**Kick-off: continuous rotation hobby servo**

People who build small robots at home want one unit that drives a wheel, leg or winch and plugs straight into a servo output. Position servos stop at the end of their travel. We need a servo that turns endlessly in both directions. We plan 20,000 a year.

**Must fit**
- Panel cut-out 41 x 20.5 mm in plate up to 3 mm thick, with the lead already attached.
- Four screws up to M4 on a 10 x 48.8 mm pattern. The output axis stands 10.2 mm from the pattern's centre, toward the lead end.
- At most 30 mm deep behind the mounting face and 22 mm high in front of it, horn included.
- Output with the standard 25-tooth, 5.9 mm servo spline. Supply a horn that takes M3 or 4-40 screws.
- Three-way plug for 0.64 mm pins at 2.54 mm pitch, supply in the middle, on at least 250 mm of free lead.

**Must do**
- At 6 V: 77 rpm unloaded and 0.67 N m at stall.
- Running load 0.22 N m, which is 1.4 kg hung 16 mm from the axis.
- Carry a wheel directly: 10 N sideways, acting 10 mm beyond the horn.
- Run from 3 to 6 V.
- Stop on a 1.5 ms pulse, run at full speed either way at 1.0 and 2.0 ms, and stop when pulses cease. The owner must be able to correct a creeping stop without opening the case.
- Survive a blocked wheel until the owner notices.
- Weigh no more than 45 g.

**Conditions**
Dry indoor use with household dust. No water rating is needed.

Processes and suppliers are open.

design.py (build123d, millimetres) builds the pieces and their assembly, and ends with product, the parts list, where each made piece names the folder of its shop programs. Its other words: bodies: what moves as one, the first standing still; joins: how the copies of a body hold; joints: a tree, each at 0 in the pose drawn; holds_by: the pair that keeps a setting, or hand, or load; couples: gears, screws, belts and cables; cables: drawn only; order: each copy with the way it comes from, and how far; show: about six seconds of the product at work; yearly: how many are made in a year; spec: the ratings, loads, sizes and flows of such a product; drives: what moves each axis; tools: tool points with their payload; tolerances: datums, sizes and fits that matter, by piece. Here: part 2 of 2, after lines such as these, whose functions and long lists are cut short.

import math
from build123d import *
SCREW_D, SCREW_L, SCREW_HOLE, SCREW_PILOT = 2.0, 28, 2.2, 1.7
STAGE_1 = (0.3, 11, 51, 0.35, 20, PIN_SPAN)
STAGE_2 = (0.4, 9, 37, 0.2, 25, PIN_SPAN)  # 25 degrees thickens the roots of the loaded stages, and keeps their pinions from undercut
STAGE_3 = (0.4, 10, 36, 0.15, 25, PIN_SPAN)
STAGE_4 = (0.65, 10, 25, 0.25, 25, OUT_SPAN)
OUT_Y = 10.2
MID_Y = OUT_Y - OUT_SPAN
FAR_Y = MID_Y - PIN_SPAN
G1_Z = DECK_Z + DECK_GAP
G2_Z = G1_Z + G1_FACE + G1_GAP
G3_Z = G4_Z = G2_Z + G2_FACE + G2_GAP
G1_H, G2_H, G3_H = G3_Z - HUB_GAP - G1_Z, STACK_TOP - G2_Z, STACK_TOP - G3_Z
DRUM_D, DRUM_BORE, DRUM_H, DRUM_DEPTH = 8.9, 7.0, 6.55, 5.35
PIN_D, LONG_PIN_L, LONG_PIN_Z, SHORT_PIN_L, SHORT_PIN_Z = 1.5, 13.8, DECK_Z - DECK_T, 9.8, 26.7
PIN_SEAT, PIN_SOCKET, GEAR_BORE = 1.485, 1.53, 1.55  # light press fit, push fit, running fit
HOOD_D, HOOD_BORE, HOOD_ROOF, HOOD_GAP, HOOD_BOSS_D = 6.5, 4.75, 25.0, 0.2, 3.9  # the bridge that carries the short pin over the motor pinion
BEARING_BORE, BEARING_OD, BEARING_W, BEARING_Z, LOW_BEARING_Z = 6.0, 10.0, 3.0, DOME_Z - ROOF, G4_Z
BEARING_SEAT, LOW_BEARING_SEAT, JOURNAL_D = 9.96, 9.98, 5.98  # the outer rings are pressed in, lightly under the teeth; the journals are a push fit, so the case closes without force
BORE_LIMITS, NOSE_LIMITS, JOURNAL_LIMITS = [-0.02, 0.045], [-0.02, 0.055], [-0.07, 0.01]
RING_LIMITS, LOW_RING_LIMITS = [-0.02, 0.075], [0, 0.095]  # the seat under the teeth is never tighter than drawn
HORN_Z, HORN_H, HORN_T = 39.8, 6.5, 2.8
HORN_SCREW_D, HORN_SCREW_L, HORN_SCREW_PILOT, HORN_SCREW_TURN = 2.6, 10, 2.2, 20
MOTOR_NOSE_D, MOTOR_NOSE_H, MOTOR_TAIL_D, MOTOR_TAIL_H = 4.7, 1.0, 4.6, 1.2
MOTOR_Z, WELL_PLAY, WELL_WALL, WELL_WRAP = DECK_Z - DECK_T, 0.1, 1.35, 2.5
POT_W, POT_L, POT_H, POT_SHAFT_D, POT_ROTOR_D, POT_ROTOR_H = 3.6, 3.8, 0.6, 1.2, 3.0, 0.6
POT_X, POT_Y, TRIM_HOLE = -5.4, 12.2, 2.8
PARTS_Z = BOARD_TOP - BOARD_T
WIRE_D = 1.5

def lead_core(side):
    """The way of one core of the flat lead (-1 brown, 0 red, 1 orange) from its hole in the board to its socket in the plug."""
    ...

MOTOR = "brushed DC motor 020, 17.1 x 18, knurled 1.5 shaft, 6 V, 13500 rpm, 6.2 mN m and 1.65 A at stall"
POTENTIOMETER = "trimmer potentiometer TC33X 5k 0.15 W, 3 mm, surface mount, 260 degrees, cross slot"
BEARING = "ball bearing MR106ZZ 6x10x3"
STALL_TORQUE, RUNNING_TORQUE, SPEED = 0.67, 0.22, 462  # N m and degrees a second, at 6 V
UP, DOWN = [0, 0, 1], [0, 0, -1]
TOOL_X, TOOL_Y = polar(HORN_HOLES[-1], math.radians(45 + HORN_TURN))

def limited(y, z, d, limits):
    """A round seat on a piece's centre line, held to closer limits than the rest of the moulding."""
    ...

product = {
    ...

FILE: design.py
    "pieces": {
        "Top case": {"folder": "top_case", "material": "PA6-GF30", "finish": "#211c1c plastic"},
        "Middle case": {"folder": "middle_case", "material": "PA6-GF30", "finish": "#211c1c plastic"},
        "Bottom cover": {"folder": "bottom_cover", "material": "PA6-GF30", "finish": "#211c1c plastic"},
        "Label": {"folder": "label", "material": "PET", "finish": "#f7d617 plastic"},
        "Motor pinion": {"folder": "motor_pinion", "material": "brass C360", "finish": "brass"},
        "First gear": {"folder": "first_gear", "material": "acetal (POM)", "finish": "white plastic"},
        "Second gear": {"folder": "second_gear", "material": "PBT-GF30", "finish": "white plastic"},
        "Third gear": {"folder": "third_gear", "material": "PA6-GF30", "finish": "#f0ead8 plastic"},
        "Output gear": {"folder": "output_gear", "material": "PBT-GF30", "finish": "white plastic"},
        "Horn": {"folder": "horn", "material": "aluminium A380", "finish": "#151517 paint"},
        "Grommet": {"folder": "grommet", "material": "TPE", "finish": "black rubber"},
        "Control board": {"folder": "control_board", "material": "FR4", "finish": "green plastic"},
        "Motor": {"bought": MOTOR, "finish": "zinc steel", "material": "steel", "grams": 10.5},
        "Motor rotor": {"bought": MOTOR, "finish": "steel", "material": "steel", "grams": 4.5},
        "Potentiometer": {"bought": POTENTIOMETER, "finish": "white ceramic", "material": "ceramic", "grams": 0.03},
        "Potentiometer shaft": {"bought": POTENTIOMETER, "finish": "steel", "material": "steel", "grams": 0.02},
        "Bearing inner ring": {"bought": BEARING, "finish": "steel", "material": "steel", "grams": 0.3},
        "Bearing outer ring": {"bought": BEARING, "finish": "steel", "material": "steel", "grams": 0.5},
        "Long pin": {"bought": f"needle roller DIN 5402 {PIN_D}x{LONG_PIN_L}, hardened 60 HRC", "finish": "steel", "material": "bearing steel 100Cr6", "grams": 0.19},
        "Short pin": {"bought": f"needle roller DIN 5402 {PIN_D}x{SHORT_PIN_L}, hardened 60 HRC", "finish": "steel", "material": "bearing steel 100Cr6", "grams": 0.14},
        "Case screw": {"bought": f"TAPPING {SCREW_D:g}x{SCREW_L}"},
        "Horn screw": {"bought": f"TAPPING {HORN_SCREW_D}x{HORN_SCREW_L}", "finish": "blackened steel"},
        "Plug": {"bought": "servo plug JR 3-way 2.54 mm, crimped sockets, 6 V 3 A", "finish": "black plastic", "material": "PBT", "grams": 0.5},
    },
    "bodies": {
        "case": ["Middle case-1"],
        "output": ["Output gear-1", "Bearing inner ring-1", "Bearing outer ring-2", "Horn-1", "Horn screw-1"],
        "third gear": ["Third gear-1"],
        "second gear": ["Second gear-1"],
        "first gear": ["First gear-1"],
        "rotor": ["Motor rotor-1", "Motor pinion-1"],
        "neutral trim": ["Potentiometer shaft-1"],
    },
    "joins": [
        ["Motor pinion-1", "Motor rotor-1", "press"],
        ["Motor-1", "Middle case-1", "glue"],
        ["Long pin-1", "Middle case-1", "press"],
        ["Short pin-1", "Middle case-1", "press"],
        ["Potentiometer-1", "Control board-1", "solder"],
        ["Control board-1", "Motor-1", "solder"],
        ["Bearing outer ring-1", "Top case-1", "press"],
        ["Bearing outer ring-2", "Output gear-1", "press"],
        ["Label-1", "Top case-1", "glue"],
    ],
    "joints": [
        {"name": "output", "type": "hinge", "on": "case", "moves": "output", "at": [0, OUT_Y, BEARING_Z], "axis": UP},
        {"name": "third gear", "type": "hinge", "on": "case", "moves": "third gear", "at": [0, MID_Y, G3_Z + G3_H / 2], "axis": UP},
        {"name": "second gear", "type": "hinge", "on": "case", "moves": "second gear", "at": [0, FAR_Y, G2_Z + DRUM_H], "axis": UP},
        {"name": "first gear", "type": "hinge", "on": "case", "moves": "first gear", "at": [0, MID_Y, G1_Z + G1_H / 2], "axis": UP},
        {"name": "rotor", "type": "hinge", "on": "case", "moves": "rotor", "at": [0, FAR_Y, MOTOR_Z], "axis": UP},
        {"name": "neutral trim", "type": "hinge", "on": "case", "moves": "neutral trim", "at": [POT_X, POT_Y, PARTS_Z - POT_H / 2], "axis": UP,
         "range": [-130, 130], "holds_by": ["Potentiometer shaft-1", "Potentiometer-1"]},
    ],
    "couples": [
        {"follows": "third gear", "drive": "output", "ratio": -STAGE_4[2] / STAGE_4[1], "between": ["Third gear-1", "Output gear-1"]},
        {"follows": "second gear", "drive": "third gear", "ratio": -STAGE_3[2] / STAGE_3[1], "between": ["Second gear-1", "Third gear-1"]},
        {"follows": "first gear", "drive": "second gear", "ratio": -STAGE_2[2] / STAGE_2[1], "between": ["First gear-1", "Second gear-1"]},
        {"follows": "rotor", "drive": "first gear", "ratio": -STAGE_1[2] / STAGE_1[1], "between": ["Motor pinion-1", "First gear-1"]},
    ],
    # The greased train is 171.5:1 at about 66%. After lead and bridge the motor has 6 mN m at stall, which gives 0.67 N m,
    # and turns the idle train at 13200 rpm, which gives 77 rpm. At 4.8 V these fall to 0.53 N m and 61 rpm.
    # At stall the meshes carry 3, 12, 41 and 83 N; the roots peak at 70 MPa in acetal, 94 in nylon and 102 in PBT, and at a third of that running.
    "drives": [{"joint": "output", "by": ["Motor-1", "Motor rotor-1"], "rated": RUNNING_TORQUE, "peak": STALL_TORQUE, "speed": SPEED, "brake": False}],
    "tools": [{"on": "Horn-1", "at": [TOOL_X, OUT_Y + TOOL_Y, HORN_Z + HORN_H], "payload_kg": 1.4}],  # the running torque at an outer hole
    # Supply: 3 to 6 V, 1.6 A at stall, from the controller through the plug and the red and brown cores (24 AWG) to J1.
    # Logic: 3.3 V, 5 mA, from the regulator U2.
    # Motor: bridge Q1 to Q4 (5 A), through its two tags, which are soldered in the board at M1.
    # Stall: U1 reads the motor's current on the shunt R7. After 2 s over 0.9 A it cuts the bridge for 12 s, so a motor blocked at 6 V takes 1.4 W; under 3.5 V it draws too little to trip.
    # Command: 1 to 2 ms pulses on the orange core to U1, whose program cuts the bridge when they cease.
    # Neutral reference: the trimmer RV1 on the board, read by U1. There is no brake, encoder, fan or stop button.
    "cables": [
        {"d": WIRE_D, "finish": colour, "through": lead_core(side)} for side, colour in ((-1, "#4a2018 plastic"), (0, "#d81a20 plastic"), (1, "#f09a28 plastic"))
    ],
    "order": [
        {"put": ["Middle case-1"]},
        {"put": ["Long pin-1", "Short pin-1"], "from": UP, "travel": 10},  # pressed home while an anvil can stand in the empty well
        {"group": "motor", "steps": [{"put": ["Motor-1", "Motor rotor-1"]}, {"put": ["Motor pinion-1"], "from": UP, "travel": 5}]},
        {"put": ["@motor"], "from": DOWN, "travel": 26},  # onto its peg; the glue goes on the can's side only
        # The lead comes with its plug, and is drawn through the grommet and soldered to the board first; the three go in together
        {"put": ["Grommet-1"], "from": DOWN, "travel": 5},
        {"group": "board", "steps": [{"put": ["Control board-1"]}, {"put": ["Potentiometer-1", "Potentiometer shaft-1"], "from": DOWN, "travel": 4}]},
        {"put": ["@board"], "from": DOWN, "travel": 12},
        {"put": ["Plug-1"], "from": UP, "travel": 8},
        # Both pins, and each gear's teeth and hub as it goes on, get silicone grease, 0.2 g in all
        {"put": ["First gear-1"], "from": UP, "travel": 16},
        {"put": ["Second gear-1"], "from": UP, "travel": 14},
        {"group": "output", "steps": [{"put": ["Output gear-1"]}, {"put": ["Bearing inner ring-2", "Bearing outer ring-2"], "from": DOWN, "travel": 5}]},
        {"put": ["@output"], "from": UP, "travel": 10},
        {"put": ["Third gear-1"], "from": UP, "travel": 18},
        {"group": "top", "steps": [{"put": ["Top case-1"]}, {"put": ["Bearing inner ring-1", "Bearing outer ring-1"], "from": DOWN, "travel": 18}]},
        {"put": ["@top"], "from": UP, "travel": 22},
        {"put": ["Bottom cover-1"], "from": DOWN, "travel": 6},
        {"put": [f"Case screw-{n}" for n in (1, 2, 3, 4)], "from": DOWN, "travel": 32},
        {"put": ["Label-1"], "from": UP, "travel": 8},
        {"put": ["Horn-1"], "from": UP, "travel": 6},
        {"put": ["Horn screw-1"], "from": UP, "travel": 14},
    ],
    "show": [
        {"move": {"output": 360}, "seconds": 1.6, "steady": True},
        {"move": {"output": 1080}, "seconds": 1.6, "steady": True},
        {"move": {"output": 1080}, "seconds": 0.5},
        {"move": {"output": 0}, "seconds": 2.4, "steady": True},
    ],
    "tolerances": {
        "Middle case": {"features": [limited(FAR_Y, MOTOR_Z + MOTOR_NOSE_H / 2, HOOD_BORE, NOSE_LIMITS), limited(OUT_Y, LOW_BEARING_Z + BEARING_W / 2, JOURNAL_D, JOURNAL_LIMITS)]},
        "Top case": {"features": [limited(OUT_Y, BEARING_Z + BEARING_W / 2, BEARING_SEAT, RING_LIMITS)]},
        "First gear": {"features": [limited(0, G1_H / 2, GEAR_BORE, BORE_LIMITS)]},
        "Second gear": {"features": [limited(0, DRUM_H, GEAR_BORE, BORE_LIMITS)]},
        "Third gear": {"features": [limited(0, G3_H / 2, GEAR_BORE, BORE_LIMITS)]},
        "Output gear": {"features": [limited(0, BEARING_W / 2, LOW_BEARING_SEAT, LOW_RING_LIMITS), limited(0, BEARING_Z + BEARING_W / 2 - G4_Z, JOURNAL_D, JOURNAL_LIMITS)]},
    },
    "spec": {
        "grams": 40,
        "volts": 6,
        "work": [{"drive": "rotor", "by": "motor", "out": "output", "newtons": 1000 * RUNNING_TORQUE, "rated": 6}],
        "loads": [{"joint": "output", "newton_metres": STALL_TORQUE}],
    },
}
